**Kick-off: heavy-lift firefighting drone**

Fire brigades need to carry water buckets, hose slings and rescue gear to places that no vehicle reaches and where a helicopter is too slow or too dear. We will build a battery-electric, heavy-lift multirotor drone that carries its load on a remotely released hook. We plan 60 a year.

**Flight**
- Payload 150 kg.
- 15 minutes in the air with full payload, with a fifth of the battery left.
- Control range 25 km.
- The load on its sling may snatch to 2.5 times its weight, or swing 30° from plumb in steady flight.
- Losing any one battery or its supply must not bring the aircraft down out of control.

**Size and mass**
- Ready to fly, it fits a 5 m landing circle.
- Parked with its propellers fitted, it fits a 3.4 m circle.
- For the road, a crew with hand tools gets it into a trailer bay 2.0 m wide, 2.4 m long and 1.6 m high.
- At most 200 kg with batteries and without payload, the limit of the trailer's hoist.

**Handling**
- One person changes the batteries. No battery weighs over 16 kg.
- Battery voltage stays under 120 V DC when full, so that crews need no high-voltage training.
- The ground crew can switch it off by hand at rest. The pilot can stop it by radio from outside the rotors' reach.

**Environment**
- Rain, hose spray, smoke and soot. It stands outdoors on call.

**Money**
- Build cost up to €60,000 each.
- All tooling together up to €40,000.

Processes and suppliers are open. Please report any target that you can't meet, with the figure that you do reach.

## Design

## What 350 kg in a 5 m circle asks

The limits add up to 350 kg at take-off, or 3,434 N. My working take-off mass is 320 kg. I use it for hover power, and 350 kg for strength and motor torque.

| Layout within 5 m | What it gives | Verdict |
|---|---|---|
| Eight 1.5 m rotors on one level, tips 100 mm apart | Motors at 2,090 mm radius, 5.7 m over the tips | Too wide |
| Eight 1.31 m rotors on one level | Fits, but ideal hover power rises by 1,500/1,311, or 14% | Costs flight time |
| Four arms with coaxial 2.0 m pairs | Similar swept area; a third more torque a motor at equal tip speed; two rotors load each arm | Heavier motors and roots |
| Eight 1.5 m rotors on two levels | Motors at 1,410 mm, 4.32 m over the tips | Chosen |

The levels stand 295 mm apart. Rotors on one level pass with 494 mm between tips. Each disc overlaps each neighbour by 17% of its area, which costs some power. Upper rotors turn anticlockwise and lower ones clockwise, so the torques cancel.

## Lift, torque and a lost battery

At 320 kg each rotor lifts 392 N. Ideally that takes 392^1.5/√(2 × 1.225 × 1.77) = 3.7 kW. With blade drag and the neighbours' wash I estimate 5.6 kW, which is 26 N m at 2,080 rpm. At 350 kg the torque is 26 × 350/320 = 28 N m, and the direct-drive motor is rated at 30. At 2,700 rpm I expect 45 N m, against a 55 N m peak. Lift grows with the square of speed, to about 660 N in the wash. For strength I take 750 N, as in clear air.

A gearbox would allow a smaller motor, but adds eight sets of gears to keep oiled. A flat outrunner, 192 mm across, drives each propeller directly. Its lower 6003 bearing takes 429 N of lift plus 150 N of spring preload, against a dynamic rating near 6 kN.

Four batteries each feed two motors of opposite sense. With one lost, six rotors can lift about 3,960 N, 1.15 times the weight before any trimming for balance. Balanced against the lost pair, 135° apart, they hold (4 + 2 × 0.586) × 660 = 3,410 N, 0.99 of the weight. They then run above their continuous torque, so the pilot drops the load and lands. If he hasn't opened the hook after 2 s, or if the aircraft tilts 10° off its command before that, the flight controller opens it, so nobody may stand below.

## A cage that comes apart for the trailer

Two star-shaped decks, one turned by 45°, carry four arms each. Eight posts and eight braces join them. Each deck is a closed box 55 mm high, and the cables run inside it.

Hinged arms would pass the whole root moment through a pin and a latch. Instead, each arm slides 110 mm over a square socket, and two M8 screws clamp it. At peak lift the root sees 750 × (1,410 − 790) = 465 N m. That is 56 MPa in the 50 × 50 × 3 socket, where welded 6061 yields at about 110. Fatigue of the root welds isn't worked out yet; it must be, from the stresses measured in a hover test, before release. A latching plug, reached through a hand hole, parts the leads.

Without arms the cage is 1,800 mm across. The skid is then the longest piece, at 2,095 mm.

## Blades that fold for parking

Each blade swings ±90° on a 10 mm shoulder screw between two yokes. Folded inward along the arms, all sixteen lie inside the 3.01 m circle over the motors. A 280 g blade with its centre of mass near 0.3 m pulls 0.28 × 0.3 × 283² = 6.7 kN at 2,700 rpm. In double shear that is 43 MPa in the screw. Acetal washers hold the blade at rest, and spin straightens it.

## Hook, pod and batteries

The hook hangs under the centre, so that dropping the load barely shifts the balance. A snatch pulls on it like 2.5 × 150 = 375 kg, so it is rated for 400; a 250 kg hook would be overloaded by half. Its 30 × 30 × 4 beam spans 326 mm. With the load at its middle, a snatch of 3,680 N gives 3,680 × 0.326/4 = 300 N m, or 94 MPa, where welded 6061 yields at about 110. A 30° sideways swing pulls 850 N at 266 mm below it, and gives 850 × 0.266/2 + 1,472 × 0.326/4 = 233 N m, or 73 MPa. The beam is as high as the longerons, which shut its ends against twist.

Twenty-four cells in series reach 24 × 4.2 = 100.8 V. A pack of 40 Ah weighs 14 kg and slides through the nose into its own lane. Loading from above would mean lifting each pack over the upper deck, 1,345 mm off the ground, and down through the middle of the cage. A screwed ear holds each pack, so its plug carries no weight.

## Materials and processes for 60 a year

| Family | Material | Process | What it asks of the shape |
|---|---|---|---|
| Deck plates and walls | 5083, 2 mm | Laser, fold, weld | Tabs locate walls; strength survives welding |
| Arms, posts, braces, pod frame | 6061-T6 tube | Saw, drill, mostly welded | Straight pieces, plain mitres |
| Skid | 6061, 55 × 2 tube | Bend as T4, age to T6, weld | Two like bows |
| Motor base, bell, hub neck | 6061-T6 | Turn, mill | Few chuckings |
| Shaft | 42CrMo4 | Turn | Journals in one chucking |
| Yokes | 7075-T6 | Mill | Two set-ups |
| Shells, nose and chin hatches | ASA | Thermoform, rout | Draft, rounded edges, open undersides |
| Trays, panels, service hatches | 5052-H32 | Laser, fold | Constant thickness |
| Nose band, pylon, hook well | PA12 | Powder printing | No tool |
| Cheeks, side panes | Polycarbonate | Rout; cheeks bent hot | Flat or one fold |

Injection moulds for a pod this size would swallow the tooling budget, so the shells are thermoformed. Moulded carbon arms would be lighter, but need tools, and they'd lose the aluminium wall that cools each speed controller.

## Bought parts and cables

Blades, stators, magnet rings, speed controllers, batteries, contactors, hook, radar, radio and flight controller are bought. The eight rotors take 45 kW, which I put at 52 kW from the batteries after losses in motors, controllers and cables. Each battery then gives 52,000/(4 × 89) = 146 A, so a controller sees 73 A of its 200 A rating. Supply pairs rise through a pylon into the lower deck. Four posts take them on to the upper deck.

Each contactor coil has its own contact in the stop button and in the key. A separate radio receiver stops the rotors in flight. Either of two solenoids opens the hook.

## Assembly and service

Frame and cage are welded first. The power box, hook and avionics go on the pod frame, then belly, legs, skid and top shell. The cage bolts on with four M10 screws, and the finished arms follow with their propellers. The batteries and the nose hatch come last. For the spin-direction and stop tests the blades come off again, by two shoulder screws a rotor; the four hub screws stay in, as they also clamp the motor's bell to its shaft. Two screwed service hatches open the avionics and the power box.

## Check against the brief

| Target | Verdict |
|---|---|
| 150 kg payload | To be tested; 28 of 30 N m at 350 kg |
| 15 min, a fifth left | **Missed**: 14.2 × 0.8/52 h = 13 min at 320 kg, 12.5 at the estimated 330, about 11 at 350 |
| 25 km control | To be tested; the radio is rated for it, with antennas inside the belly |
| Snatch and swing | To be tested by a proof load; the beam sees 94 of 110 MPa, and the hook 375 of its 400 kg |
| One battery lost | To be tested, with the hook's automatic opening; at 350 kg the load can't be held |
| 5 m circle | Met, 4.32 m |
| 3.4 m parked | Met, 3.01 m |
| Trailer bay | Met; the body is 1.80 × 2.10 × 1.41 m after 16 arm screws, in a bay of 2.0 × 2.4 × 1.6 m, and the arms, each about 0.8 × 0.25 × 0.16 m with its blades folded, stow in the 0.42 m on each side of the skid |
| 200 kg empty | To be weighed; 150 kg is budgeted, but piece estimates with cables run near 180 |
| Battery up to 16 kg, changed by one person | Mass met, 14 kg; the change by one person is to be tested |
| Under 120 V | Met, 100.8 V |
| Manual and radio stop | To be tested |
| Rain, spray, soot and standing outdoors | To be tested; seals, drains and potted controllers serve it |
| Build cost and tooling | Not costed; quotes must show €60,000 and €40,000 kept before release. Welded stock, thermoformed shells and printed fairings serve it |

A 15-minute pack would pass 16 kg, so the shortfall stands. Will 11 to 13 minutes do, or should the payload fall to about 110 kg? At 180 kg empty that takes 52 × (290/320)^1.5 = 45 kW, for 15 minutes with nothing to spare. At 200 kg empty only 290 − 200 = 90 kg would be left, so weighing and a hover test with the final blades must confirm the payload. Flying out with 150 kg and back empty should give about 18 minutes at 180 kg empty. The energy needs semi-solid cells; ordinary ones would cut the time by about a quarter.

Two more weak spots must change. The skid is rigid, so the flight controller limits the sink near the ground to 0.5 m/s, by the radar's height. A gust can still cause a harder touchdown, which could tip turning rotors towards the crew, so the feet need rubber dampers, sized by a drop test. The arms' first bending modes are estimated at 14 to 23 Hz, close under the 25 Hz of an empty hover, and need a ground vibration test. Flatter blades, which hover at a higher speed, must then part the two, at a cost in power. They'd lift less than 660 N at 2,700 rpm, so the motors' top speed and the loss of a battery must be checked again with them.

The model that follows has neither the dampers nor the flatter blades. I won't release it until the feet, the arms and the costs are settled, and the hook has borne its proof load and opened by itself in a test; the flight time waits for your answer.

design.py (build123d, millimetres) builds the pieces and their assembly, and ends with product, the parts list, where each made piece names the folder of its shop programs. Its other words: bodies: what moves as one, the first standing still; joins: how the copies of a body hold; joints: a tree, each at 0 in the pose drawn; holds_by: the pair that keeps a setting, or hand, or load; stops: copies that meet at the end of a range; cables: drawn only; order: each copy with the way it comes from, and how far; show: about six seconds of the product at work; set: formed after fitting; carries: the load of its use; yearly: how many are made in a year; spec: the ratings, loads, sizes and flows of such a product; drives: what moves each axis; tools: tool points with their payload; balances: it walks, flies, swims or balances. Part 1 of 4:

FILE: design.py
"""Heavy-lift firefighting octocopter for a 150 kg payload. The nose points to -y."""
import functools
from collections import namedtuple
from math import cos, hypot, radians, sin, sqrt, tan

from build123d import *


Stock = namedtuple("Stock", "type w h wall", defaults=[0])  # box, tube, rect or round; w is the diameter of round stock
Cut = namedtuple("Cut", "stock length start end", defaults=[(0, 0), (0, 0)])  # each end: (mitre, bevel)
ON_BASE = (Align.CENTER, Align.CENTER, Align.MIN)
HANGING = (Align.CENTER, Align.CENTER, Align.MAX)
COARSE = {3: 0.5, 4: 0.7, 6: 1, 8: 1.25, 10: 1.5}
CLEARANCE = {3: 3.4, 4: 4.5, 5: 5.5, 6: 6.6, 8: 9, 10: 11}
RIVET_NUT = {4: (6, 10), 6: (9, 14), 10: (13, 16)}  # hole and length, flush type
TAPPING_D, TAPPING_PILOT = 4.2, 3.3
LEAD_IN, SMALL_EDGE = 0.5, 0.3

# ---- Rotor frame: two star decks, the upper one turned by one arm's pitch
ARMS = 8
ARM_PITCH = 360 / ARMS
MOTOR_R = 1410
ARM, ARM_WALL = 55, 2
LOWER_Z, DECK_STEP = 995, 295
UPPER_Z = LOWER_Z + DECK_STEP
DECK_SIDE, DECK_FLAT = 330, 430  # centre to a side, and that side's length
WAIST_R = 680  # here a point of the star is as narrow as its arm
MOUTH_R = 790  # here the arm plugs on
RING_SIDE, RING_CORNER = 250, 300  # the opening in the middle
DECK_SHEET, DECK_BEND = 2, 4
DECK_ROOM = ARM - 2 * DECK_SHEET
POST_ALONG, POST_OUT = 130, 292
POST_HOLE, POST_GROMMET_BORE, VENT = 40, 36, 5
DRAIN = 8  # in the lower deck under each post, and in the bilge
HAND_HOLE, HAND_HOLE_RS = 70, (365, 500)  # in each point's roof, over the turn of the leads and over the arm's plug
ARM_PLUG = (45, 18, 30)  # each half; it passes through the root socket, under the nut bar
WALL_TAB, TAB_PLAY = 40, 0.2  # tabs locate the walls in the roof for welding
DRIVER_HOLE = 14  # through the upper deck, over the front cage bolts
POST = Cut(Stock("box", 50, 50, 2), DECK_STEP - ARM)
BRACE_ANGLE, BRACE_STOCK = 34.5, Stock("box", 50, 45, 2)
BRACE_RISE = DECK_STEP - BRACE_STOCK.h / 2 / cos(radians(BRACE_ANGLE))
BRACE = Cut(BRACE_STOCK, BRACE_RISE / sin(radians(BRACE_ANGLE)), (0, -BRACE_ANGLE), (0, 90 - BRACE_ANGLE))
SOCKET_IN, SOCKET_OUT = MOUTH_R - WAIST_R, 110
SOCKET = Cut(Stock("box", 50, 50, 3), SOCKET_IN + SOCKET_OUT)  # it lies against the roof of deck and arm
SOCKET_TOP, SOCKET_LEAD_IN = ARM - ARM_WALL, 1
WELD_SLOT, WELD_SLOT_Y = (90, 8), 14  # each socket is plug-welded through two slots in the roof, which are dressed flush
WELD_GROOVE = 2  # and to both walls, at its inner end and at the mouth, where they stand back for a flush seam
SHIM_W, SHIM_T = 49, 0.8  # under the socket; picked from 0.5 to 1.2 thick to suit each arm's bore
ROOT_SCREWS, NUT_BAR = (20, 50), Cut(Stock("rect", 20, 12), 70)  # from the mouth
DECK_SLEEVE = Cut(Stock("rect", 30, 20), DECK_ROOM)  # round each cage bolt; it is welded to the inner wall
ANTENNA_R, ANTENNA_D, ANTENNA_H = 440, 26, 66
ARM_TIP = 36  # beyond the motor's axis
ARM_TUBE = Cut(Stock("box", ARM, ARM, ARM_WALL), MOTOR_R + ARM_TIP - MOUTH_R)
COVER_R, COVER_L, COVER_H = 1095, 146, 25
COVER_POCKET, COVER_POCKET_R = (118, 49, 19), 5.5
COVER_SCREWS, COVER_THREAD, COVER_DRILLED = (132, 36), 10, 14
COVER_GROOVES, COVER_GROOVE, COVER_GROOVE_PITCH = 5, (112, 5, 3), 9  # cooling grooves in the top
THERMAL_PAD, CONTROLLER_GAP = (62, 47, 1.2), 1  # the arm, in the downwash, is the controller's main heat sink
LEAD_HOLE, LEAD_SPAN = 24, 90  # supply in and phases out under the controller
LEAD_BUSH_BORE, LEAD_BUSH_FLANGE, LEAD_BUSH_L, PHASE_BUSH_L = 22, 25.5, 3, 8
KEY_HOLE = {4: 9, 6: 12}  # the heads of M4 and M6 screws pass the arm's floor

# ---- Motor
MOTOR_D, MOTOR_TOP, SKIRT_Z, SKIRT_WALL = 192, 38, 2.5, 3
GUARD_D, GUARD_T, GUARD_SLOTS, GUARD_SLOT, GUARD_SLOT_R = 186, 1.5, 18, (18, 5), 79
SPIGOT_D, SPIGOT_Z, SPIGOT_HOLE = 42, -20, 42.2
BASE_D, BASE_TOP, BASE_WEB_Z, BASE_RIM = 136, 25, 5, 2.5
BASE_BOSS_D, BASE_BOSS_Z, TOWER_D, BASE_BORE = 73, 13.5, 50, 31
BASE_PCD, BASE_SCREW_ANGLES = 60, (30, 150, 210, 330)
BASE_VENTS, BASE_VENT_R = 6, 49.5
MOUNT_L, MOUNT_W, MOUNT_T = 68, 50, 5
STATOR_BORE, STATOR_Z, STACK, SLOTS, POLES, MAGNET, AIR_GAP = 130, 5.5, 23, 36, 42, 4, 0.7
UPPER_BEARING, LOWER_BEARING = (20, 42, 12, 27), (17, 35, 10, 22.8)  # 6004 and 6003: bore, outside, width, inner ring
BEARING_PRESS, BEARING_FLOAT, JOURNAL_PRESS = 0.02, 0.02, 0.01  # the lower seat is N7 and takes the lift, the upper G7 floats; k6 journals
WAVE_SPRING = (34.5, 41, 2.5)  # bore, outside, fitted height; it lifts the upper outer ring, and so preloads both bearings
STATOR_KEY = 10  # a tooth of the laminations, in a notch of the base
RING_SCREWS, RING_SCREW_R, RING_LUG, RING_PILOT_D = 6, 91, (10, 5.5), 174  # the bell is screwed on lugs in the magnet ring
BALANCE_R = 74  # tapped M6 in each spoke, for the set screws that trim a rotor to G2.5
SHAFT_END, SHAFT_PITCH, SHAFT_RELIEF, SHAFT_RELIEF_Z = -31, 1, (15.4, 2), -21  # M17 x 1 for a GUK self-locking nut
SHOULDER_D, SHOULDER_H, NECK_D, PILOT_D, PILOT_TOP = 23, 1, 40, 12, 63
BELL_Z, BELL_STEP_Z, BELL_WINDOWS, BELL_WINDOW, BELL_WINDOW_R = 32, 35, 6, (32, 78, 10, 34), 6.5  # radii, then half widths
HUB_PCD, HUB_SCREWS = 30, 4

# ---- Propeller
PIVOT_R, BOSS_D, BOSS_H, YOKE_Z = 58, 70, 15.5, 52
BRIDGE_W, BRIDGE_T, BRIDGE_SINK, BRIDGE_BLEND = 44, 8, 6, 6.5
CUP_D, CUP_DEPTH, BOSS_CHAMFER = 50, 9.5, 1
NUT_SLOT, NUT_CUP_DEPTH = (30, 13.3), 4.5  # holds the locknut, so that one key from above sets the friction or frees the blade
ROOT_T, ROOT_DRAFT, ROOT_BORE, WASHER_T, WASHER_D = 12, 1, 18, 1, 50
PIVOT_BOLT, PIVOT_SHOULDER, PIVOT_THREAD = 10, 25, (8, 13)  # ISO 7379: the ground shoulder bears in both yokes, and ends 1 short of the nut
BUSH_D, PIVOT_BUSH_BORE, PIVOT_HOLE = ROOT_BORE - 0.2, PIVOT_BOLT + 0.2, PIVOT_BOLT + 0.1
BUSH_SHORT = 0.6  # the bush stands back by this, so that the locknut sets the blade's friction
STOP_R, STOP_PIN, STOP_PIN_L, ROOT_RELIEF_D, FOLD = 30.5, 6, 28, 54, 90
STOP_HOLE, STOP_HOLE_DEPTH = 6.2, 7.5  # blind in both yokes, which shut the pin in
BLADE_GAP = ROOT_T + 2 * WASHER_T
BLADE_Z = YOKE_Z + BOSS_H + BLADE_GAP / 2
PILLAR_D, PILLAR_H = 10, BLADE_GAP + 2 * (BOSS_H - BRIDGE_SINK - BRIDGE_T)
Row = namedtuple("Row", "lead_x trail_x lead_y chord pitch thick rise foil")
SHANK = ((0, 0.3, 0.46, 0.5, 0.5, 0.44, 0),) * 2
AEROFOIL = ((0, 0.36, 0.68, 0.8, 0.62, 0.27, 0), (0, 0.13, 0.2, 0.2, 0.14, 0.06, 0))
FOIL_STATIONS, EDGE_LAND = (0, 0.04, 0.15, 0.35, 0.6, 0.85, 1), 1.2
# The blade rises from its shank, so that its spin takes the lift's bending off the root
BLADE_ROWS = [Row(20, 20, 24, 48, 0, ROOT_T - 0.6, 0, SHANK), Row(37, 37, 24, 48, 0, ROOT_T - 0.6, 0, SHANK),
              Row(88, 88, 26, 108, 16, 12, 12, AEROFOIL), Row(692, 666, 14, 46, 5, 4, 17, AEROFOIL)]
ROTOR_POSE = (-44, -26, -22, 17, 48, -63, -22, 41)

# ---- Pod: corners of its right half, and the side profile as (y, z)
CHINE_Z = 510
NOSE, CHEEK, CHINE, TAIL = (138, -742, CHINE_Z), (302, -642, CHINE_Z), (520, 48, CHINE_Z), (440, 700, 730)
CROWN, BROW, SHOULDER = (158, -499, 966), (158, -540, 922), (250, -207, 956)
CHIN, BILGE = (251, -667, 332), (445, -19, 272)
ROOF_LINE = [NOSE[1:], CROWN[1:], (-300, CROWN[2]), (300, 910), (668, 762), TAIL[1:]]
BELLY_LINE = [NOSE[1:], CHIN[1:], BILGE[1:], (656, 495), TAIL[1:]]
POD_HEART = (0, 0, 600)
SKIN, POD_EDGE = 3.8, 20
Hatch = namedtuple("Hatch", "z low_w high_w length depth edge studs")  # studs: (across, up the face)
NOSE_HATCH = Hatch(760, 270, 304, 444, 21, 10, ((100, -195), (100, 150)))
CHIN_HATCH = Hatch(421, 496, 272, 182, 16, 8, ((196, -55), (122, 45)))
HATCH_T, HATCH_DRAFT, HATCH_GAP = 2.5, 8, 0.5
BATTERY_DOOR, DOOR_UP = (226, 390, 6), -5.2  # behind the nose hatch; its middle, up the face from the hatch's
LINER_W, LINER_L, LINER_T, LINER_BEND, LINER_FLANGE = 252, 420, 2.5, 3, 14  # the sealed door in the nose hatch
DOOR_SEAL_W, DOOR_SEAL_T, DOOR_SEAL_FITTED = 6, 5, 3
TONGUE_W, TONGUE_END, TONGUE_GRIP = 120, -435, 12  # it runs back over the crown, and ends in a finger grip
DOOR_SCREW_AT, TONGUE_NOTCH = (40, -458), (TONGUE_W + 2, DOOR_SEAL_FITTED + LINER_T + 1)  # two captive knurled screws hold it down; its notch in the hatch's rim
TOE_NECK, TOE_D, TOE_L, TOE_RAMP, TOE_LIFT = 10, 24, 12, 1.5, 8  # two toes hook behind the door's sill
STUD_D = 14  # tapped posts, bonded in the nose and chin hatches
CHEEK_T, CHEEK_BEND, CHEEK_GLUE, GLUE_LINE = 2, 10, 0.15, 0.1
CHEEK_UPPER = [(11, 8), (187, 8), (158, 305), (89, 287)]  # along the chine, and away from it
CHEEK_LOWER = [(11, 8), (187, 8), (158, 88), (78, 88)]
CAMERA_AT, LENS_D, LENS_HOLE = (118, 130), 9, 22  # a small dark lens lies flush in each cheek
BAND_Z, BAND_H, BAND_WALL, BAND_EDGE = 513, 47, 3, 12
BAND_PLAN = [(131, -757), (180, -722), (180, -680)]
BAND_SCREW_X, BAND_BOSS = 80, 14
PANEL_LINES, PANEL_GROOVE = ([(-600, 530), (-522, 775), (-125, 802)], [(-525, 796), (-135, 812)]), (2, 0.8)  # (y, z) on the front flank; width and depth
SIDE_PANE = [(-112, 801), (600, 791), (298, 907), (-201, 953)]  # (y, z) on the rear flank
SIDE_PANE_T, SIDE_PANE_CORNER, SIDE_PANE_LAP = 2, 4, 26
SIDE_LAND_DEPTH, SIDE_LAND_PLAY = 1, 0.5  # the pane lies on a routed land
# Two like hatches: the rack drops through the one in the belly, and the power box opens through the one in the tail
SERVICE_DOOR, SERVICE_LAP, SERVICE_T, SERVICE_CORNER, SERVICE_TAIL_Y = (410, 230), 20, 2, 10, 490
SERVICE_SCREW_ROWS, SEAL_T, SEAL_FITTED = (5, 3), 3, 2  # foam, squeezed by a third
HATCH_BOSS_HOLE, HATCH_BOSS_D, HATCH_BOSS_L, HATCH_BOSS_THREAD, HATCH_BOSS_DRILLED = 8, 19, 14, 8, 11
STRAP_LEG, STRAP_T, STRAP_BEND, STRAP_SHORT = 18, 1, 4, 30  # straps behind the seam bond both shells into one; they end short of its corners
FRONT_STRAP_L, FRONT_STRAPS = 180, (120, 380, 590)  # their middles along the seam; the leg passes between the first two
HOOK_DOOR, RADAR_Y, RADAR_LENS, RADAR_HOLE, RADAR_SCREW_X = (220, 140, 30), -490, 59, 60, 42  # in the belly
WELL_TOP, WELL_WALL, WELL_FLANGE, WELL_PLAY = 357, 2, 10, 1.5  # shuts the hook's opening off from the pod
BILGE_DRAIN_AT = (200, BILGE[1] - DRAIN)  # on each side of the hook's well
LINK_ANTENNA, LINK_AT, STOP_ANTENNA_AT = (18, 120, 6), (170, 460), (200, 200)  # in the belly, which is their radome: (y, z) and (x, y)
SWITCH_X, SWITCH_Z, SWITCH_HOLE, SWITCH_DEPTH = 70, 610, 22.5, 60  # 22 mm panel switches in the transom
PYLON, PYLON_Y, PYLON_Z, PYLON_WALL, PYLON_CORNER = (192, 78), 290, 885, 2.5, 10
ROOF_GAP = 1

# ---- Skid and legs
SKID_D, SKID_WALL, SKID_BEND = 55, 2, 110
TRACK, RUNNER_END, BOW_W, BOW_Y, BOW_Z = 1104, 866, 936, 1020, 281
SKID_SLEEVE_D, SKID_SLEEVE_BORE, SKID_SLEEVE_L = 50.6, 45, 70
FOOT_Y, LEG_SPLAY, LEG_RAKE = 685, 24.5, 31.5
LEG_WAY = Vector(-tan(radians(LEG_SPLAY)), tan(radians(LEG_RAKE)), 1).normalized()  # up the front right leg
LEG_LEAN, LEG_TO_RUNNER = LEG_WAY.get_angle(Vector(0, 0, 1)), LEG_WAY.get_angle(Vector(0, 1, 0))
FOOT_START, FOOT_TOP, FOOT_SPIGOT, FOOT_SPIGOT_D, FOOT_BORE, FOOT_BORE_DEPTH = 5, 55, 20, 50.6, 44, 18
FOOT_HORN, FOOT_SCREW_AT, FOOT_THREAD_TOP = 12.5, 20, 61  # the saddle ends this far over the runner's axis; the screw, along the runner
RUNNER_BUSH_D, RUNNER_BUSH_HOLE, RUNNER_BUSH_L, RUNNER_BUSH_BORE, RUNNER_BUSH_FLOOR = 20, 20.2, 51, 14, 8
LEG_HOLE, LEG_HOLE_FROM, LEG_BOLT_AT, LEG_BOLT_HOLE = 57, 215, 42, 8.2  # from the leg's top
CRUSH_HOLE, CRUSH_L = 14, 53.8  # a sleeve across the leg takes the bolt's squeeze

# ---- Pod frame
FLOOR_Z, SIDE_X, BAY_Y = 555, 178, 270  # underside of the floor; the side frames; the uprights
FRAME, TIE, SHELF = Stock("box", 30, 30, 2), Stock("box", 30, 40, 2.5), Stock("box", 30, 20, 1.5)
FLOOR_TOP = FLOOR_Z + FRAME.h
LEG_L = (FLOOR_Z - SKID_D / 2) / LEG_WAY.Z
CROSS_Y = FOOT_Y - LEG_L * LEG_WAY.Y
CROSS_BEAM = Cut(Stock("box", 80, FRAME.h, 4), 704, (-17.5, 23), (17.5, -23))
LONGERON = Cut(Stock("box", FRAME.w, FRAME.h, 3), 2 * CROSS_Y - CROSS_BEAM.stock.w)
LEG = Cut(Stock("tube", SKID_D, SKID_D, SKID_WALL), LEG_L - FOOT_TOP, end=(-LEG_LEAN, 0))
LEG_SOCKET = Cut(Stock("tube", 60.3, 60.3, 2.3), 80, end=(-LEG_LEAN, 0))  # 2 inch pipe
BAY_W, BAY_L = 2 * SIDE_X - FRAME.w, 2 * BAY_Y - FRAME.w
FRONT_TOP, FRONT_TIE_Z, REAR_TIE_TOP, REAR_MOUNT_X = 960, 925, 900, 76
FRONT_UPRIGHT = Cut(FRAME, FRONT_TOP - FLOOR_TOP)
TIE_BEAM, SHELF_BAR = Cut(TIE, BAY_W), Cut(SHELF, BAY_W)
HOOK_BEAM = Cut(Stock("box", TIE.w, FRAME.h, 4), BAY_W)  # as high as the longerons, which shut its ends against the twist of a swinging load
FRONT_MOUNT = Cut(Stock("rect", 55, 45), LOWER_Z - FRONT_TOP)
REAR_MOUNT, REAR_MOUNT_THREAD, REAR_MOUNT_DRILLED = Cut(Stock("round", 25, 25), LOWER_Z - REAR_TIE_TOP), 30, 36
STRUT_ANGLE, STRUT_FOOT = 50, 25
STRUT = Cut(Stock("box", 20, 20, 1.5), (BAY_L / 2 - STRUT_FOOT) / cos(radians(STRUT_ANGLE)), (0, STRUT_ANGLE - 90), (0, STRUT_ANGLE))
ROOF_SCREW_Y = 170
DECK_SLEEVE_OFFSET = BAY_Y - (RING_SIDE + DECK_SHEET + DECK_SLEEVE.stock.w / 2)  # from a deck sleeve's middle to its bolt
HANGER, HANGER_TOP, HOOK_BOLT_X, HOOK_BOLT_Z = (90, 138, 6), 578, 25, 460
HOOK_PIVOT, HOOK_SADDLE_Z, HOOK_OPEN = (-24, 0, 300), 4, 70  # the saddle lies at the belly's skin, so that a sling swings clear
HOOK_BACK, HOOK_FRONT, HOOK_TOP, HOOK_SLOT_TOP = -28, 92, 180, 20  # from the pivot
BELLY_STRAP_W, BELLY_STRAP_T, BELLY_STRAP_FOOT, BELLY_SCREW_X, CLINCH_M5, CLINCH_M4 = 110, 2, 40, 35, 6.4, 5.4

# ---- Batteries, power box and avionics
BATTERY, BATTERY_X, TIER = (106, 527, 146), 55, 170
BATTERY_NOSE, BATTERY_GROOVE = (25, 8), (8, 5)  # the taper that leads a pack in: length and depth; the groove in each side: depth and height
EAR, EAR_SCREW_Z = (40, 8, 20.5), 158.5  # on top of a pack's front: it stops on the bar above, and a captive screw locks it there
TRAY_W, TRAY_LIP, TRAY_RETURN, TRAY_T = 107, 36, 9, 1.5  # one lane a pack; its returns run in the pack's grooves
TRAY_MOUTHS, TRAY_LEAD_IN, TRAY_HOLE, TRAY_HOLE_PITCH = (-675, -600), 40, 64, 130  # the lower and the upper lanes reach to the door
BAY_END = BAY_Y + FRAME.w / 2
# Plus lies under minus on a pack's middle plane, and is the thicker pin, so all four bays are alike
PLUG_Z, PLUG_PITCH, PIN_DS, PIN_L = 30, 26, (12, 10), 20
GUIDE_X, GUIDE_D, GUIDE_L, SIGNAL_PLUG, SIGNAL_AT = 21, 8, 34, (12, 6, 14), (20, 32)
PLUG_FACE, PLUG_WINDOW, PLUG_SCREW_X, PLUG_GAP = (60, 56), (22, 46), 18, 2
PANEL_W, PANEL_Z, PANEL_H, PANEL_T, PANEL_LIP, PANEL_SCREW_IN = 386, 588, 258, 2, 28, 50
LID_T, LID_DEPTH, LID_NOTCH, LID_SCREW_Y = 1, 116, (190, 100), 17
TERMINAL_H, STUD_H, BUSBAR_PITCH, BUSBAR_W, BUSBAR_T, CONTACTOR_PITCH = 46, 12, 60, 18, 3, 24
CONTACTOR_X = BATTERY_X + BUSBAR_PITCH + CONTACTOR_PITCH / 2
FUSE_L, FUSE_OUT, CONTACTOR_SCREW_Z, FUSE_SCREW_X = 76, 12, 14, 30
LUG_D, LUG_T, LUG_REACH, LUG_H, RING_T = 13, 1.5, 15, 15, 0.8
FUSE_X = CONTACTOR_X + CONTACTOR_PITCH / 2 - FUSE_L / 2
DAMPER_H, DAMPER_YS = 15, (-295, -145)
RACK_Y, RACK_Z, RACK_L, RACK_W, RACK_FLANGE_X, RACK_T = -220, 470, 220, 290, 195, 1.5
BOARD, BOARD_AT, BOARD_HOLES, STANDOFF_L, STANDOFF_HOLE = (160, 100, 1.6), (-55, 52), (148, 88), 8, 4.2
UNITS = {"Flight controller": ((95, 45, 32), [(85, 75)]), "RTK receiver": ((70, 50, 20), [(95, 10)]),
         "Radio": ((80, 55, 22), [(90, -65)]), "Converter": ((70, 45, 20), [(-95, -65), (-10, -65)]),
         "Stop receiver": ((70, 30, 20), [(-50, -20)])}  # size, places on the rack
UNIT_SCREW_IN = 10
STRING_XS = (-64, -32, 0, 32)  # on the hub board, each string's sockets stand together
SOCKETS = {**{f"ESC {k + 1}": (-56 + 16 * k, 41) for k in range(ARMS)},
           **{f"{name} {k + 1}": (x + dx, y) for k, x in enumerate(STRING_XS) for name, dx, y in (("Coil", -3, -13), ("Loop", 12, -13), ("Battery", 8, -41))},
           **{name: (x, 24) for name, x in (("Camera 1", -70), ("Camera 2", -56), ("Radar", -42), ("RTK", -28), ("Radio", -11), ("Flight", 12), ("Motors", 37), ("Remote", 62))},
           "Hook 1": (57, -13), "Hook 2": (71, -13), "Supply 1": (57, -29), "Supply 2": (71, -29)}
DUCT, DUCT_X, DUCT_Y, LANES = (59, 40), 14, 304.5, (291, 300, 309, 318)  # cable ways in the pylon and the lower deck
DUCT_LINING = 1.5
SUPPLY_D, PHASE_D, SIGNAL_D, COAX_D = 8, 7, 4, 3
STACK_PITCH, ARM_LEAD_Z, LOOM_Z, RISER_Y, RISER_TOP = 6.5, 22, 520, 378, 838
# Each arm's leads: side of the deck, lane, corners of the deck that they pass, and where they go up a post
ARM_ROUTES = [(1, LANES[1], 2, (POST_OUT, POST_ALONG)), (1, LANES[3], 1, None), (1, LANES[0], 0, (POST_ALONG, POST_OUT)), (-1, LANES[3], 1, None),
              (-1, LANES[0], 2, (POST_OUT, POST_ALONG)), (-1, LANES[2], 3, None), (-1, LANES[1], 4, (POST_ALONG, -POST_OUT)), (1, LANES[2], 3, None)]
ARM_STRINGS = (0, 3, 2, 0, 1, 2, 3, 1)  # the two motors of a string lie far apart


# ---------------------------------------------------------------- Construction geometry
def turned(point, angle):
    return tuple(Vector(*point).rotate(Axis.Z, angle))[:len(point)]


def both_sides(points):
    return [(side * x, *rest) for x, *rest in points for side in (1, -1)]


def facet(*corners):
    """The plane of a pod facet, looking outward: through three corners, or across the pod through two profile points."""
    a, b, c = map(Vector, corners if len(corners) == 3 else [(0, *corners[0]), (0, *corners[1]), (100, *corners[0])])
    normal = (b - a).cross(c - a).normalized()
    return Plane(a, z_dir=normal if normal.dot(a - Vector(POD_HEART)) > 0 else -normal)


def spot(face, x=None, y=None, z=None):
    """A work plane on a facet, at the point that has the two given coordinates; its x is level."""
    point, normal = [x, y, z], tuple(face.z_dir)
    free = point.index(None)
    point[free] = (face.z_dir.dot(face.origin) - sum(n * p for n, p in zip(normal, point) if p is not None)) / normal[free]
    return Plane(tuple(point), x_dir=Vector(0, 0, 1).cross(face.z_dir), z_dir=face.z_dir)


def other_side(plane):
    flip = lambda v: Vector(-v.X, v.Y, v.Z)
    return Plane(flip(plane.origin), x_dir=-flip(plane.x_dir), z_dir=flip(plane.z_dir))


def along_chine(start, end, upper):
    return Plane(start, x_dir=Vector(end) - Vector(start), z_dir=upper.z_dir)


UPPER_CHEEK, UPPER_FLANK, UPPER_QUARTER = facet(NOSE, CHEEK, CROWN), facet(CHEEK, CHINE, BROW), facet(CHINE, SHOULDER, TAIL)
LOWER_CHEEK, LOWER_FLANK, LOWER_QUARTER = facet(NOSE, CHEEK, CHIN), facet(CHEEK, CHINE, BILGE), facet(CHINE, BILGE, TAIL)
ROOF_FACETS = [facet(*ends) for ends in zip(ROOF_LINE, ROOF_LINE[1:])]
BELLY_FACETS = [facet(*ends) for ends in zip(BELLY_LINE, BELLY_LINE[1:])]
FOREHEAD, ROOF = ROOF_FACETS[0], ROOF_FACETS[2]
JAW, FRONT_BELLY, REAR_BELLY, TRANSOM = BELLY_FACETS
CHEEK_FOLD = UPPER_CHEEK.z_dir.get_angle(LOWER_CHEEK.z_dir)
Seam = namedtuple("Seam", "start end upper lower")
NOSE_SEAM, TAIL_SEAM = Seam(*both_sides([NOSE])[::-1], FOREHEAD, JAW), Seam(*both_sides([TAIL]), ROOF_FACETS[-1], TRANSOM)
FRONT_SEAM, REAR_SEAM = Seam(CHEEK, CHINE, UPPER_FLANK, LOWER_FLANK), Seam(CHINE, TAIL, UPPER_QUARTER, LOWER_QUARTER)
CHEEK_PLANE = along_chine(NOSE, CHEEK, UPPER_CHEEK)
NOSE_PLANE, CHIN_PLANE = spot(FOREHEAD, x=0, z=NOSE_HATCH.z), spot(JAW, x=0, z=CHIN_HATCH.z)
SIDE_PLANE = spot(UPPER_QUARTER, None, *SIDE_PANE[0])
CAMERA_PLANE = Plane(CHEEK_PLANE.from_local_coords(CAMERA_AT), x_dir=CHEEK_PLANE.x_dir, z_dir=CHEEK_PLANE.z_dir)
CAMERAS = [CAMERA_PLANE, other_side(CAMERA_PLANE)]
RADAR_PLANE = spot(FRONT_BELLY, x=0, y=RADAR_Y)
ROOF_SLOPE = ROOF.z_dir.get_angle(Vector(0, 0, 1))
ROOF_RAIL = Cut(FRAME, BAY_L / cos(radians(ROOF_SLOPE)), (0, -ROOF_SLOPE), (0, -ROOF_SLOPE))
REAR_UPRIGHT = Cut(FRAME, spot(ROOF.offset(-SKIN), x=0, y=BAY_Y).origin.Z - FLOOR_TOP, end=(-ROOF_SLOPE, 0))
ROOF_SCREWS = [spot(ROOF, x=x, y=y) for x, y in both_sides([(SIDE_X, -ROOF_SCREW_Y), (SIDE_X, ROOF_SCREW_Y)])]
BAND_SCREWS = [spot(FOREHEAD, x=x, z=z) for x, z in both_sides([(BAND_SCREW_X, BAND_Z + BAND_H / 2 - BAND_WALL)])]
BELLY_WEB_Y = CROSS_Y + CROSS_BEAM.stock.w / 2
BELLY_SCREWS = [spot(face, x=x, y=y) for face, end in ((FRONT_BELLY, -1), (REAR_BELLY, 1)) for x, y in both_sides([(BELLY_SCREW_X, end * (BELLY_WEB_Y - 0.6 * BELLY_STRAP_FOOT))])]
SERVICE_PLANES = [spot(FRONT_BELLY, x=0, y=RACK_Y), spot(ROOF_FACETS[3], x=0, y=SERVICE_TAIL_Y)]
SERVICE_HOLES = [tuple((side + SERVICE_LAP) * (k / (count - 1) - 0.5) for side, count, k in zip(SERVICE_DOOR, SERVICE_SCREW_ROWS, (i, j)))
                 for i in range(SERVICE_SCREW_ROWS[0]) for j in range(SERVICE_SCREW_ROWS[1]) if i in (0, SERVICE_SCREW_ROWS[0] - 1) or j in (0, SERVICE_SCREW_ROWS[1] - 1)]
BELLY_BOSSES, TAIL_BOSSES = ([Plane(plane.location * Pos(*at)) for at in SERVICE_HOLES] for plane in SERVICE_PLANES)
SWITCHES = [spot(TRANSOM, x=x, z=z) for x, z in both_sides([(SWITCH_X, SWITCH_Z)])]
NOSE_STUDS, CHIN_STUDS = ([Plane(plane.location * Pos(*at)) for at in both_sides(hatch.studs)] for plane, hatch in ((NOSE_PLANE, NOSE_HATCH), (CHIN_PLANE, CHIN_HATCH)))
DOOR_PLANE = Plane(NOSE_PLANE.location * Pos(0, DOOR_UP))
CROWN_BOSSES = [Plane.XY.shift_origin((x, y, 0)).offset(CROWN[2]) for x, y in both_sides([DOOR_SCREW_AT])]
LINK_PLANE = spot(LOWER_QUARTER, None, *LINK_AT)
LINK_PLANES = [LINK_PLANE, other_side(LINK_PLANE), spot(REAR_BELLY, *STOP_ANTENNA_AT)]
RADAR_SCREWS = [Plane(RADAR_PLANE.location * Pos(*at)) for at in both_sides([(RADAR_SCREW_X, 0)])]
BILGE_DRAINS = [spot(FRONT_BELLY, *at) for at in both_sides([BILGE_DRAIN_AT])]
POSTS = [turned(at, 90 * k) for k in range(4) for at in both_sides([(POST_ALONG, POST_OUT)])]
DECK_BOLTS = both_sides([(SIDE_X, -BAY_Y), (REAR_MOUNT_X, BAY_Y)])
HAND_HOLES = [turned((r, 0), ARM_PITCH + 90 * k) for k in range(4) for r in HAND_HOLE_RS]
RING_HOLES, BALANCE_HOLES = ([turned((r, 0), 360 / RING_SCREWS * (k + 0.5)) for k in range(RING_SCREWS)] for r in (RING_SCREW_R, BALANCE_R))
BASE_SCREWS = [turned((BASE_PCD / 2, 0), angle) for angle in BASE_SCREW_ANGLES]
HUB_HOLES = [turned((HUB_PCD / 2, 0), 360 / HUB_SCREWS * (k + 0.5)) for k in range(HUB_SCREWS)]
COVER_HOLES = [(x * COVER_SCREWS[0] / 2, y * COVER_SCREWS[1] / 2) for x in (-1, 1) for y in (-1, 1)]
BOARD_SCREWS = [(x * BOARD_HOLES[0] / 2, y * BOARD_HOLES[1] / 2) for x in (-1, 1) for y in (-1, 1)] + [(0, 0)]
UNIT_SCREWS = [(x + side * (size[0] / 2 - UNIT_SCREW_IN), y) for size, places in UNITS.values() for x, y in places for side in (1, -1)]
CORNERS = [(1, -1), (-1, -1), (1, 1), (-1, 1)]  # front right, front left, rear right, rear left
FEET = [Vector(x * TRACK / 2, y * FOOT_Y, SKID_D / 2) for x, y in CORNERS]
LEG_WAYS = [Vector(x * LEG_WAY.X, -y * LEG_WAY.Y, LEG_WAY.Z) for x, y in CORNERS]
RUNNER_WAYS = [Vector(0, -y, 0) for x, y in CORNERS]
FOOT_SCREWS = [Plane(foot + runner * FOOT_SCREW_AT, x_dir=runner, z_dir=way - runner * way.dot(runner)) for foot, way, runner in zip(FEET, LEG_WAYS, RUNNER_WAYS)]
BOW_PATH = [(TRACK / 2, 0, SKID_D / 2), (TRACK / 2, -RUNNER_END, SKID_D / 2), (BOW_W / 2, -BOW_Y, BOW_Z)]
BOW_PATH += [(-x, y, z) for x, y, z in BOW_PATH[::-1]]
# A string is one battery with its socket, contactor and fuses: side, height of the plus pole, way from there to the fuses
STRINGS = [(side, FLOOR_TOP + TRAY_T + PLUG_Z + tier * TIER, 1 - 2 * tier) for tier in (0, 1) for side in (1, -1)]
PLUG_SCREWS = [(side * BATTERY_X + k * PLUG_SCREW_X, z + PLUG_PITCH / 2) for side, z, _ in STRINGS for k in (1, -1)]
GEAR_SCREWS = [at for side, z, way in STRINGS for k in (1, -1) for at in ((side * CONTACTOR_X, z + k * CONTACTOR_SCREW_Z), (side * FUSE_X + k * FUSE_SCREW_X, z + way * BUSBAR_PITCH))]
PANEL_HEIGHTS = (PANEL_Z + PANEL_SCREW_IN, PANEL_Z + PANEL_H - PANEL_SCREW_IN / 2)
PANEL_SCREWS = both_sides([(SIDE_X, z) for z in PANEL_HEIGHTS])
SHELF_Z = FLOOR_TOP - SHELF.h / 2
SHELF_SCREWS = [(0, SHELF_Z + tier * TIER) for tier in (0, 1)]
LID_HEIGHTS = (PANEL_Z + 1.5 * PANEL_SCREW_IN, PANEL_Z + PANEL_H - PANEL_SCREW_IN)


def sawn(cut):
    """A length of stock along X from 0, with its ends mitred."""
    stock, over = cut.stock, cut.stock.w + cut.stock.h
    with BuildPart() as bar:
        with BuildSketch(Plane.YZ.offset(-over)):
            if stock.type in ("box", "rect"):
                Rectangle(stock.w, stock.h)
            else:
                Circle(stock.w / 2)
            if stock.wall:
                offset(amount=-stock.wall, mode=Mode.SUBTRACT)
        extrude(amount=cut.length + 2 * over)
        for x, (mitre, bevel), keep in ((0, cut.start, Keep.TOP), (cut.length, cut.end, Keep.BOTTOM)):
            split(bisect_by=Plane((x, 0, 0), z_dir=(1, -tan(radians(mitre)), -tan(radians(bevel)))), keep=keep)
    return bar.part


def strip(points, thickness, radius):
    """The section of a bent sheet that lies to the left of the points; radius is inside the bends."""
    points = [Vector(*p) for p in points]
    ways = [(b - a).normalized() for a, b in zip(points, points[1:])]
    lefts = [way.rotate(Axis.Z, 90) for way in (ways[0], *ways, ways[-1])]
    far = [p + (a + b) * (thickness / (1 + a.dot(b))) for p, a, b in zip(points, lefts, lefts[1:])]
    with BuildSketch() as section:
        Polygon(*points, *far[::-1], align=None)
        for near, away, before, after in zip(points[1:], far[1:], ways, ways[1:]):
            inside, outside = (away, near) if before.cross(after).Z > 0 else (near, away)
            fillet(vertices().sort_by_distance(inside)[0], radius)
            fillet(vertices().sort_by_distance(outside)[0], radius + thickness)
    return section.sketch


def lathe_part(profile):
    """A profile of (diameter, z) revolved about Z."""
    with BuildPart() as piece:
        with BuildSketch(Plane.XZ):
            Polygon(*((d / 2, z) for d, z in profile), align=None)
        revolve(axis=Axis.Z)
    return piece.part


def sleeve_profile(outside, bore, length, edge=LEAD_IN):
    return [(bore, 0), (outside - 2 * edge, 0), (outside, edge), (outside, length - edge), (outside - 2 * edge, length), (bore, length)]


def holes(planes, diameter, depth):
    """Drills from each plane, against its normal."""
    with BuildPart() as drills:
        with Locations(*(plane.offset(1) for plane in planes)):
            Cylinder(diameter / 2, depth + 1, align=HANGING)
    return drills.part


# ---------------------------------------------------------------- Rotor frame
def outer_wall_path(end=MOUTH_R, waist=ARM):
    half = [turned((end, waist / 2), ARM_PITCH), turned((WAIST_R, waist / 2), ARM_PITCH), (DECK_FLAT / 2, DECK_SIDE)]
    return half + [(-x, y) for x, y in half[::-1]]


def inner_wall_path():
    half = [turned((RING_CORNER, 0), ARM_PITCH), (RING_CORNER * sqrt(2) - RING_SIDE, RING_SIDE)]
    return [(-x, y) for x, y in half] + half[::-1]


def wall_tabs(path, runs):
    """The middle of each of these runs of a wall, with x along it."""
    corners = [Vector(*corner) for corner in path]
    return [Plane((corners[k] + corners[k + 1]) / 2, x_dir=corners[k + 1] - corners[k], z_dir=(0, 0, 1)).location for k in runs]


OUTER_WALL = outer_wall_path(MOUTH_R - WELD_GROOVE, SOCKET.stock.w + 2 * DECK_SHEET)  # its ends lie against the sockets
OUTER_TABS, INNER_TABS = wall_tabs(OUTER_WALL, (1, 3)), wall_tabs(inner_wall_path(), (1,))


def deck_plate(drilled, duct=False, roof=False):
    """The star, with holes given as (places, diameter)."""
    with BuildPart() as plate:
        with BuildSketch():
            Polygon(*(turned(p, 90 * k) for k in range(4) for p in outer_wall_path()), align=None)
            Polygon(*(turned(p, -90 * k) for k in range(4) for p in inner_wall_path()[1:3]), align=None, mode=Mode.SUBTRACT)
            fillet(vertices().filter_by(lambda v: hypot(v.X, v.Y) < MOUTH_R), DECK_BEND)
            for places, diameter in drilled:
                with Locations(*places):
                    Circle(diameter / 2, mode=Mode.SUBTRACT)
            if duct:
                with Locations((0, DUCT_Y)):
                    RectangleRounded(*DUCT, DECK_BEND, mode=Mode.SUBTRACT)
            if roof:
                with Locations(*HAND_HOLES):
                    Circle(HAND_HOLE / 2, mode=Mode.SUBTRACT)
                with PolarLocations(MOUTH_R - SOCKET_IN / 2, 4, start_angle=ARM_PITCH), GridLocations(0, 2 * WELD_SLOT_Y, 1, 2):
                    SlotOverall(*WELD_SLOT, mode=Mode.SUBTRACT)
                with PolarLocations(0, 4), Locations(*OUTER_TABS, *INNER_TABS):
                    Rectangle(WALL_TAB + 2 * TAB_PLAY, 2 * DECK_SHEET, mode=Mode.SUBTRACT)
        extrude(amount=DECK_SHEET)
    return plate.part


def make_lower_deck_floor():
    return deck_plate([(DECK_BOLTS, CLEARANCE[10]), (POSTS, DRAIN)], duct=True)


def make_lower_deck_roof():
    return deck_plate([(DECK_BOLTS, CLEARANCE[10]), (POSTS, POST_HOLE)], roof=True)


def over_front_bolts():
    return [turned(p, -ARM_PITCH) for p in DECK_BOLTS[:2]], DRIVER_HOLE


def make_upper_deck_floor():
    return deck_plate([([turned(p, -ARM_PITCH) for p in POSTS], POST_HOLE), over_front_bolts()])


def make_upper_deck_roof():
    return deck_plate([([turned(p, -ARM_PITCH) for p in both_sides([(ANTENNA_R, 0)])], RIVET_NUT[10][0]), over_front_bolts()], roof=True)


def deck_wall(path, tabs):
    with BuildPart() as wall:
        extrude(strip(path, DECK_SHEET, DECK_BEND), amount=DECK_ROOM, dir=(0, 0, 1))
        with Locations(*tabs):
            Box(WALL_TAB, DECK_SHEET, DECK_ROOM + DECK_SHEET, align=(Align.CENTER, Align.MIN, Align.MIN))
    return wall.part


def make_outer_wall():
    """The hole in its middle vents the brace, high over any water in the deck."""
    plain = deck_wall(OUTER_WALL, OUTER_TABS)
    with BuildPart() as wall:
        add(plain)
        with Locations(Plane.XZ), Locations((0, DECK_ROOM / 2)):
            Hole(VENT / 2)
    return wall.part


def make_inner_wall():
    return deck_wall(inner_wall_path(), INNER_TABS)


def make_post():
    return sawn(POST)


def make_brace():
    return sawn(BRACE)


def make_root_socket():
    tube = drilled_tube(SOCKET, [SOCKET_IN + x for x in ROOT_SCREWS], CLEARANCE[8], (0, 0, 1))
    with BuildPart() as socket:
        add(tube)
        chamfer(faces().sort_by(Axis.X)[-1].outer_wire().edges(), SOCKET_LEAD_IN)
    return socket.part


def make_nut_bar():
    """Tapped M8; the root screws clamp the roofs of arm and socket on it."""
    with BuildPart() as bar:
        add(sawn(NUT_BAR))
        with Locations(*((x, 0) for x in ROOT_SCREWS)):
            Hole(8 / 2)
    return bar.part


def make_root_shim():
    """The arm's floor bears on it in flight."""
    with BuildPart() as shim:
        with BuildSketch():
            with Locations((SOCKET_OUT / 2, 0)):
                RectangleRounded(SOCKET_OUT, SHIM_W, 1)
        extrude(amount=SHIM_T)
    return shim.part


def make_deck_sleeve():
    """Takes the bolt's squeeze, and leads the pod's weight into the inner wall."""
    with BuildPart() as sleeve:
        add(sawn(DECK_SLEEVE))
        with Locations(Plane.YZ), Locations((DECK_SLEEVE_OFFSET, 0)):
            Hole(CLEARANCE[10] / 2)
    return sleeve.part


def make_arm():
    cover, motor = Vector(COVER_R - MOUTH_R, 0), Vector(MOTOR_R - MOUTH_R, 0)
    cover_screws, motor_screws = [cover + p for p in COVER_HOLES], [motor + p for p in BASE_SCREWS]
    leads = [cover - (LEAD_SPAN / 2, 0), cover + (LEAD_SPAN / 2, 0), motor - (BASE_VENT_R, 0)]
    with BuildPart() as arm:
        add(sawn(ARM_TUBE))
        with BuildSketch():
            for places, diameter in (([(x, 0) for x in ROOT_SCREWS], CLEARANCE[8]), (cover_screws, CLEARANCE[4]), (motor_screws, CLEARANCE[6]), (leads, LEAD_HOLE), ([motor], SPIGOT_HOLE)):
                with Locations(*places):
                    Circle(diameter / 2)
        extrude(amount=ARM, mode=Mode.SUBTRACT)
        with BuildSketch():
            for places, size in ((cover_screws, 4), (motor_screws, 6)):
                with Locations(*places):
                    Circle(KEY_HOLE[size] / 2)
        extrude(amount=-ARM, mode=Mode.SUBTRACT)
    return arm.part


def make_motor_mount():
    """Backs the arm's thin roof under the motor."""
    with BuildPart() as mount:
        with BuildSketch():
            RectangleRounded(MOUNT_L, MOUNT_W, 3)
            Circle(SPIGOT_HOLE / 2 + 0.1, mode=Mode.SUBTRACT)
            with Locations(*BASE_SCREWS):
                Circle(CLEARANCE[6] / 2, mode=Mode.SUBTRACT)
        extrude(amount=MOUNT_T)
    return mount.part


def make_controller_cover():
    """The speed controller's case; it presses the controller on the thermal pad."""
    with BuildPart() as cover:
        Box(COVER_L, ARM, COVER_H, align=ON_BASE)
        with BuildSketch():
            RectangleRounded(*COVER_POCKET[:2], COVER_POCKET_R)
        extrude(amount=COVER_POCKET[2], mode=Mode.SUBTRACT)
        with BuildSketch(Plane.XY.offset(COVER_H)):
            with GridLocations(0, COVER_GROOVE_PITCH, 1, COVER_GROOVES):
                SlotOverall(*COVER_GROOVE[:2])
        extrude(amount=-COVER_GROOVE[2], mode=Mode.SUBTRACT)
        with Locations(*COVER_HOLES):
            Cylinder(4 / 2, COVER_THREAD, align=ON_BASE, mode=Mode.SUBTRACT)
            Cylinder(3.3 / 2, COVER_DRILLED, align=ON_BASE, mode=Mode.SUBTRACT)
    return cover.part


# ---------------------------------------------------------------- Motor
def make_motor_guard():
    with BuildPart() as guard:
        with BuildSketch():
            Circle(GUARD_D / 2)
            Circle(SPIGOT_HOLE / 2 + 0.1, mode=Mode.SUBTRACT)
            with Locations(*BASE_SCREWS):
                Circle(CLEARANCE[6] / 2, mode=Mode.SUBTRACT)
            with PolarLocations(BASE_VENT_R, BASE_VENTS):
                Circle(LEAD_HOLE / 2 + 0.2, mode=Mode.SUBTRACT)
            with PolarLocations(GUARD_SLOT_R, GUARD_SLOTS):
                SlotOverall(*GUARD_SLOT, rotation=90, mode=Mode.SUBTRACT)
        extrude(amount=GUARD_T)
    return guard.part

def base_profiles():
    """Outside and bore of the motor base, as (diameter, z), for its lower and its upper end."""
    c, low, low_w = LEAD_IN, LOWER_BEARING[1] - BEARING_PRESS, LOWER_BEARING[2]
    high, high_w = UPPER_BEARING[1] + BEARING_FLOAT, UPPER_BEARING[2] + WAVE_SPRING[2]
    spigot = [(SPIGOT_D - 2 * c, SPIGOT_Z), (SPIGOT_D, SPIGOT_Z + c), (SPIGOT_D, GUARD_T), (BASE_D, GUARD_T), (BASE_D, STATOR_Z)]
    seat = [(STATOR_BORE - 0.06 - 2 * c, BASE_TOP), (STATOR_BORE - 0.06, BASE_TOP - c), (STATOR_BORE - 0.06, STATOR_Z), (BASE_D, STATOR_Z)]
    low_bore = [(low + 2 * c, SPIGOT_Z), (low, SPIGOT_Z + c), (low, SPIGOT_Z + low_w), (BASE_BORE, SPIGOT_Z + low_w), (BASE_BORE, BASE_TOP - high_w)]
    high_bore = [(high + 2 * c, BASE_TOP), (high, BASE_TOP - c), (high, BASE_TOP - high_w), (BASE_BORE, BASE_TOP - high_w)]
    return spigot, seat, low_bore, high_bore


def make_motor_base():
    spigot, seat, low_bore, high_bore = base_profiles()
    with BuildPart() as base:
        add(lathe_part(spigot[:-1] + seat[::-1] + high_bore[:-1] + low_bore[::-1]))
        for z, inner in ((BASE_BOSS_Z, TOWER_D), (BASE_WEB_Z, BASE_BOSS_D)):
            with BuildSketch(Plane.XY.offset(z)):
                Circle(STATOR_BORE / 2 - BASE_RIM)
                Circle(inner / 2, mode=Mode.SUBTRACT)
            extrude(amount=BASE_TOP, mode=Mode.SUBTRACT)
        with Locations(*BASE_SCREWS):
            Hole(6 / 2)
        with PolarLocations(BASE_VENT_R, BASE_VENTS):
            Hole(LEAD_HOLE / 2)
        with Locations((0, STATOR_BORE / 2, STATOR_Z)):
            Box(STATOR_KEY, 4 * BASE_RIM, BASE_TOP, align=ON_BASE, mode=Mode.SUBTRACT)
    return base.part


def shaft_profiles():
    """The shaft from its threaded end to the flange's top, and from the pilot's end to the flange."""
    c, nose, low, high = LEAD_IN, LOWER_BEARING[0], LOWER_BEARING[0] + JOURNAL_PRESS, UPPER_BEARING[0] + JOURNAL_PRESS
    step, flange = SPIGOT_Z + LOWER_BEARING[2], BASE_TOP + SHOULDER_H
    journal = [(nose - 1.6, SHAFT_END), (nose, SHAFT_END + 0.8), (nose, SHAFT_RELIEF_Z), (low, SHAFT_RELIEF_Z + SHAFT_RELIEF[1]), (low, step), (high - c, step), (high, step + c), (high, BASE_TOP),
               (SHOULDER_D, BASE_TOP), (SHOULDER_D, flange), (NECK_D, flange), (NECK_D, BELL_Z)]
    pilot = [(PILOT_D - 0.04 - 2 * c, PILOT_TOP), (PILOT_D - 0.04, PILOT_TOP - c), (PILOT_D - 0.04, BELL_Z), (NECK_D, BELL_Z)]
    return journal, pilot


def make_motor_shaft():
    journal, pilot = shaft_profiles()
    with BuildPart() as shaft:
        add(lathe_part([(0, SHAFT_END), *journal[:-1], *pilot[::-1], (0, PILOT_TOP)]))
        with BuildSketch(Plane.XY.offset(SHAFT_RELIEF_Z)):
            Circle(LOWER_BEARING[0])
            Circle(SHAFT_RELIEF[0] / 2, mode=Mode.SUBTRACT)
        extrude(amount=SHAFT_RELIEF[1], mode=Mode.SUBTRACT)
        with Locations(*HUB_HOLES):
            Hole(6 / 2)
    return shaft.part


def bell_profiles():
    c, spigot = LEAD_IN, RING_PILOT_D - 0.06
    under = [(spigot - 2 * c, BELL_Z), (spigot, BELL_Z + c), (spigot, BELL_STEP_Z), (MOTOR_D, BELL_STEP_Z), (MOTOR_D, MOTOR_TOP - 1)]
    over = [(MOTOR_D - 2, MOTOR_TOP), (MOTOR_D, MOTOR_TOP - 1)]
    return under, over


def bell_window():
    inner, outer, narrow, wide = BELL_WINDOW
    with BuildSketch() as window:
        Polygon((inner, -narrow), (outer, -wide), (outer, wide), (inner, narrow), align=None)
        fillet(vertices(), BELL_WINDOW_R)
    return window.sketch


def make_motor_bell():
    under, over = bell_profiles()
    with BuildPart() as bell:
        add(lathe_part([(PILOT_D, BELL_Z), *under, over[0], (PILOT_D, MOTOR_TOP)]))
        window = bell_window()
        with BuildSketch():
            with PolarLocations(0, BELL_WINDOWS):
                add(window)
            with Locations(*HUB_HOLES):
                Circle(CLEARANCE[6] / 2)
            with Locations(*RING_HOLES):
                Circle(CLEARANCE[3] / 2)
            with Locations(*BALANCE_HOLES):
                Circle(6 / 2)
        extrude(amount=MOTOR_TOP, mode=Mode.SUBTRACT)
    return bell.part


def make_hub_neck():
    with BuildPart() as neck:
        add(lathe_part(sleeve_profile(NECK_D, PILOT_D, YOKE_Z + BRIDGE_SINK - MOTOR_TOP, SMALL_EDGE)))
        with Locations(*HUB_HOLES):
            Hole(CLEARANCE[6] / 2)
    return neck.part


def make_stator():
    """Bought: laminations, 36 coils, and the terminal block for the phase leads."""
    tips = MOTOR_D / 2 - SKIRT_WALL - MAGNET - AIR_GAP
    with BuildPart() as stator:
        with BuildSketch(Plane.XY.offset(STATOR_Z)):
            Circle(tips)
            with PolarLocations(tips, SLOTS, start_angle=180 / SLOTS):
                Rectangle(2 * (tips - STATOR_BORE / 2 - 5), 2, mode=Mode.SUBTRACT)
            Circle(STATOR_BORE / 2, mode=Mode.SUBTRACT)
            with Locations((0, STATOR_BORE / 2)):
                Rectangle(STATOR_KEY - 0.1, 2 * BASE_RIM)
        extrude(amount=STACK)
        with Locations((0, 0, STATOR_Z + STACK / 2)), PolarLocations(tips - 10, SLOTS):
            Box(14, 9, STACK + 5)
        with Locations((-BASE_VENT_R - 4, 0, STATOR_Z + STACK)):
            Box(30, 28, 2.5, align=ON_BASE)
    return stator.part


def make_magnet_ring():
    """Bought with the stator: the steel skirt, its 42 magnets, and six tapped lugs that centre the bell."""
    inside = MOTOR_D / 2 - SKIRT_WALL
    with BuildPart() as ring:
        add(lathe_part([(2 * inside, SKIRT_Z), (MOTOR_D, SKIRT_Z), (MOTOR_D, BELL_STEP_Z), (2 * inside, BELL_STEP_Z)]))
        with Locations((0, 0, STATOR_Z)), PolarLocations(inside - MAGNET / 2 + 0.25, POLES):
            Box(MAGNET + 0.5, 11, STACK, align=ON_BASE)
        with BuildSketch(Plane.XY.offset(BELL_STEP_Z)):
            with PolarLocations(RING_SCREW_R - 1, RING_SCREWS, start_angle=180 / RING_SCREWS):
                Rectangle(8, RING_LUG[0])
            Circle(RING_PILOT_D / 2, mode=Mode.SUBTRACT)
            with Locations(*RING_HOLES):
                Circle(3 / 2, mode=Mode.SUBTRACT)
        extrude(amount=-RING_LUG[1])
    return ring.part


# ---------------------------------------------------------------- Propeller
def yoke_outline():
    with BuildSketch() as outline:
        with GridLocations(2 * PIVOT_R, 0, 2, 1):
            Circle(BOSS_D / 2)
        Rectangle(2 * PIVOT_R, BRIDGE_W)
        fillet(vertices().filter_by(lambda v: abs(abs(v.Y) - BRIDGE_W / 2) < 0.01), BRIDGE_BLEND)
    return outline.sketch


def blade_yoke(cup_depth):
    """Two yokes, face to face, hold the blades. The outer side, with the cups, is z = 0."""
    with BuildPart() as yoke:
        with GridLocations(2 * PIVOT_R, 0, 2, 1):
            Cylinder(BOSS_D / 2, BOSS_H, align=ON_BASE)
        chamfer(edges().group_by(Axis.Z)[0], BOSS_CHAMFER)
        extrude(Pos(0, 0, BRIDGE_SINK) * yoke_outline(), amount=BRIDGE_T)
        with GridLocations(2 * PIVOT_R, 0, 2, 1):
            Cylinder(CUP_D / 2, cup_depth, align=ON_BASE, mode=Mode.SUBTRACT)
            Hole(PIVOT_HOLE / 2)
        with Locations((0, 0, BOSS_H)), GridLocations(2 * (PIVOT_R - STOP_R), 0, 2, 1):
            Hole(STOP_HOLE / 2, STOP_HOLE_DEPTH)
        with Locations(*HUB_HOLES):
            Hole(CLEARANCE[6] / 2)
        Hole(PILOT_D / 2)
    return yoke.part


def make_yoke():
    return blade_yoke(CUP_DEPTH)


def make_nut_yoke():
    plain = blade_yoke(NUT_CUP_DEPTH)
    with BuildPart() as yoke:
        add(plain)
        with BuildSketch():
            with GridLocations(2 * PIVOT_R, 0, 2, 1):
                SlotOverall(*NUT_SLOT)
        extrude(amount=CUP_DEPTH, mode=Mode.SUBTRACT)
    return yoke.part


def make_hub_pillar():
    return lathe_part(sleeve_profile(PILLAR_D, CLEARANCE[6], PILLAR_H, SMALL_EDGE))


def make_pivot_bush():
    return lathe_part(sleeve_profile(BUSH_D, PIVOT_BUSH_BORE, BLADE_GAP - BUSH_SHORT, SMALL_EDGE))


def make_friction_washer():
    with BuildPart() as washer:
        Cylinder(WASHER_D / 2, WASHER_T, align=ON_BASE)
        Hole(ROOT_BORE / 2 + 0.1)
    return washer.part


def blade_chord(row):
    """Leading and trailing edge of a row."""
    pitch = radians(row.pitch)
    return Vector(row.lead_x, row.lead_y, row.rise), Vector(row.trail_x, row.lead_y - row.chord * cos(pitch), row.rise - row.chord * sin(pitch))


def blade_section(row):
    lead, trail = blade_chord(row)
    back, face = ([lead + (trail - lead) * s + Vector(0, 0, up * (EDGE_LAND / 2 + h * (row.thick - EDGE_LAND))) for s, h in zip(FOIL_STATIONS, heights)]
                  for up, heights in zip((1, -1), row.foil))
    return Face(Wire([Edge.make_spline(back), Edge.make_line(back[-1], face[-1]), Edge.make_spline(face[::-1]), Edge.make_line(face[0], back[0])]))


@functools.cache
def make_upper_blade():
    """Bought: a cored carbon laminate, solid at the root, where its fibres loop round a bonded steel eye.
    It turns anticlockwise from above. The steps in its root meet the stop pin when it is folded."""
    with BuildPart() as blade:
        with BuildSketch():
            Circle(BOSS_D / 2)
            with Locations((STOP_PIN / 2, 0)):
                Rectangle(BOSS_D, BOSS_D + 2, align=(Align.MAX, Align.CENTER), mode=Mode.SUBTRACT)
            Circle(ROOT_RELIEF_D / 2)
        extrude(amount=ROOT_T / 2, taper=ROOT_DRAFT)
        mirror(about=Plane.XY)
        loft([blade_section(row) for row in BLADE_ROWS], ruled=True)
        Hole(ROOT_BORE / 2)
    return blade.part


def make_lower_blade():
    # The other hand, so that the torques of the two levels cancel
    return mirror(make_upper_blade(), Plane.XZ)


# ---------------------------------------------------------------- Pod skin
@functools.cache
def hull(upper, inset):
    """The faceted body over or under the chine, running on past it, with rounded edges; inset from the outside."""
    sides = (UPPER_CHEEK, UPPER_FLANK, UPPER_QUARTER, *ROOF_FACETS) if upper else (LOWER_CHEEK, LOWER_FLANK, LOWER_QUARTER, *BELLY_FACETS)
    with BuildPart() as body:
        with Locations((0, 0, CHINE_Z - 60 if upper else TAIL[2] + 60)):
            Box(800, 2000, 600, align=(Align.MIN, Align.CENTER, Align.MIN if upper else Align.MAX))
        for side in sides:
            split(bisect_by=side.offset(-POD_EDGE), keep=Keep.BOTTOM)
        mirror(about=Plane.YZ)
        offset(amount=POD_EDGE - inset, kind=Kind.ARC)
    return body.part


def parting_z(y):
    """The seam between the shells follows the chine, and rises to the tail."""
    return CHINE_Z + max(y - CHINE[1], 0) * (TAIL[2] - CHINE_Z) / (TAIL[1] - CHINE[1])


def beyond_parting(upper):
    end, far = 900, 1100 if upper else 200
    with BuildPart() as room:
        with BuildSketch(Plane.YZ):
            Polygon(*((y, parting_z(y)) for y in (-end, CHINE[1], end)), (end, far), (-end, far), align=None)
        extrude(amount=end, both=True)
    return room.part


def trapezium(low_w, high_w, length, corner=0):
    with BuildSketch() as outline:
        Polygon((-low_w / 2, -length / 2), (low_w / 2, -length / 2), (high_w / 2, length / 2), (-high_w / 2, length / 2), align=None)
        if corner:
            fillet(vertices(), corner)
    return outline.sketch


def side_outline(inset, corner):
    """The side pane's outline on its facet, drawn in by inset."""
    with BuildSketch() as outline:
        Polygon(*(side_point(y, z) for y, z in SIDE_PANE), align=None)
        if inset:
            offset(amount=-inset, kind=Kind.INTERSECTION)
        fillet(vertices(), corner)
    return outline.sketch


def side_point(y, z):
    return tuple(SIDE_PLANE.to_local_coords(spot(UPPER_QUARTER, None, y, z).origin))[:2]


Opening = namedtuple("Opening", "name plane outline reach land", defaults=[None])  # reach: how far the cut goes to each side of the plane


@functools.cache
def top_openings():
    window, level = side_outline(SIDE_PANE_LAP, 6), lambda x, y: Plane.XY.shift_origin((x, y, 0)).offset(spot(ROOF, x=x, y=y).origin.Z)
    land = side_outline(-SIDE_LAND_PLAY, SIDE_PANE_CORNER + SIDE_LAND_PLAY)
    mount = RectangleRounded(FRONT_MOUNT.stock.w + 4 * ROOF_GAP, FRONT_MOUNT.stock.h + 4 * ROOF_GAP, 4.5)
    return [Opening("Battery door", DOOR_PLANE, RectangleRounded(*BATTERY_DOOR), SKIN + 1),
            Opening("Right window", SIDE_PLANE, window, SKIN + 1, land),
            Opening("Left window", other_side(SIDE_PLANE), mirror(window, Plane.YZ), SKIN + 1, mirror(land, Plane.YZ)),
            Opening("Service door", SERVICE_PLANES[1], RectangleRounded(*SERVICE_DOOR, SERVICE_CORNER), SKIN + 1),
            Opening("Pylon", level(0, PYLON_Y), RectangleRounded(PYLON[0] + ROOF_GAP, PYLON[1] + ROOF_GAP, PYLON_CORNER), 20),
            *(Opening(name, level(x, y), mount, 10) for name, (x, y) in zip(("Right mount", "Left mount"), DECK_BOLTS))]
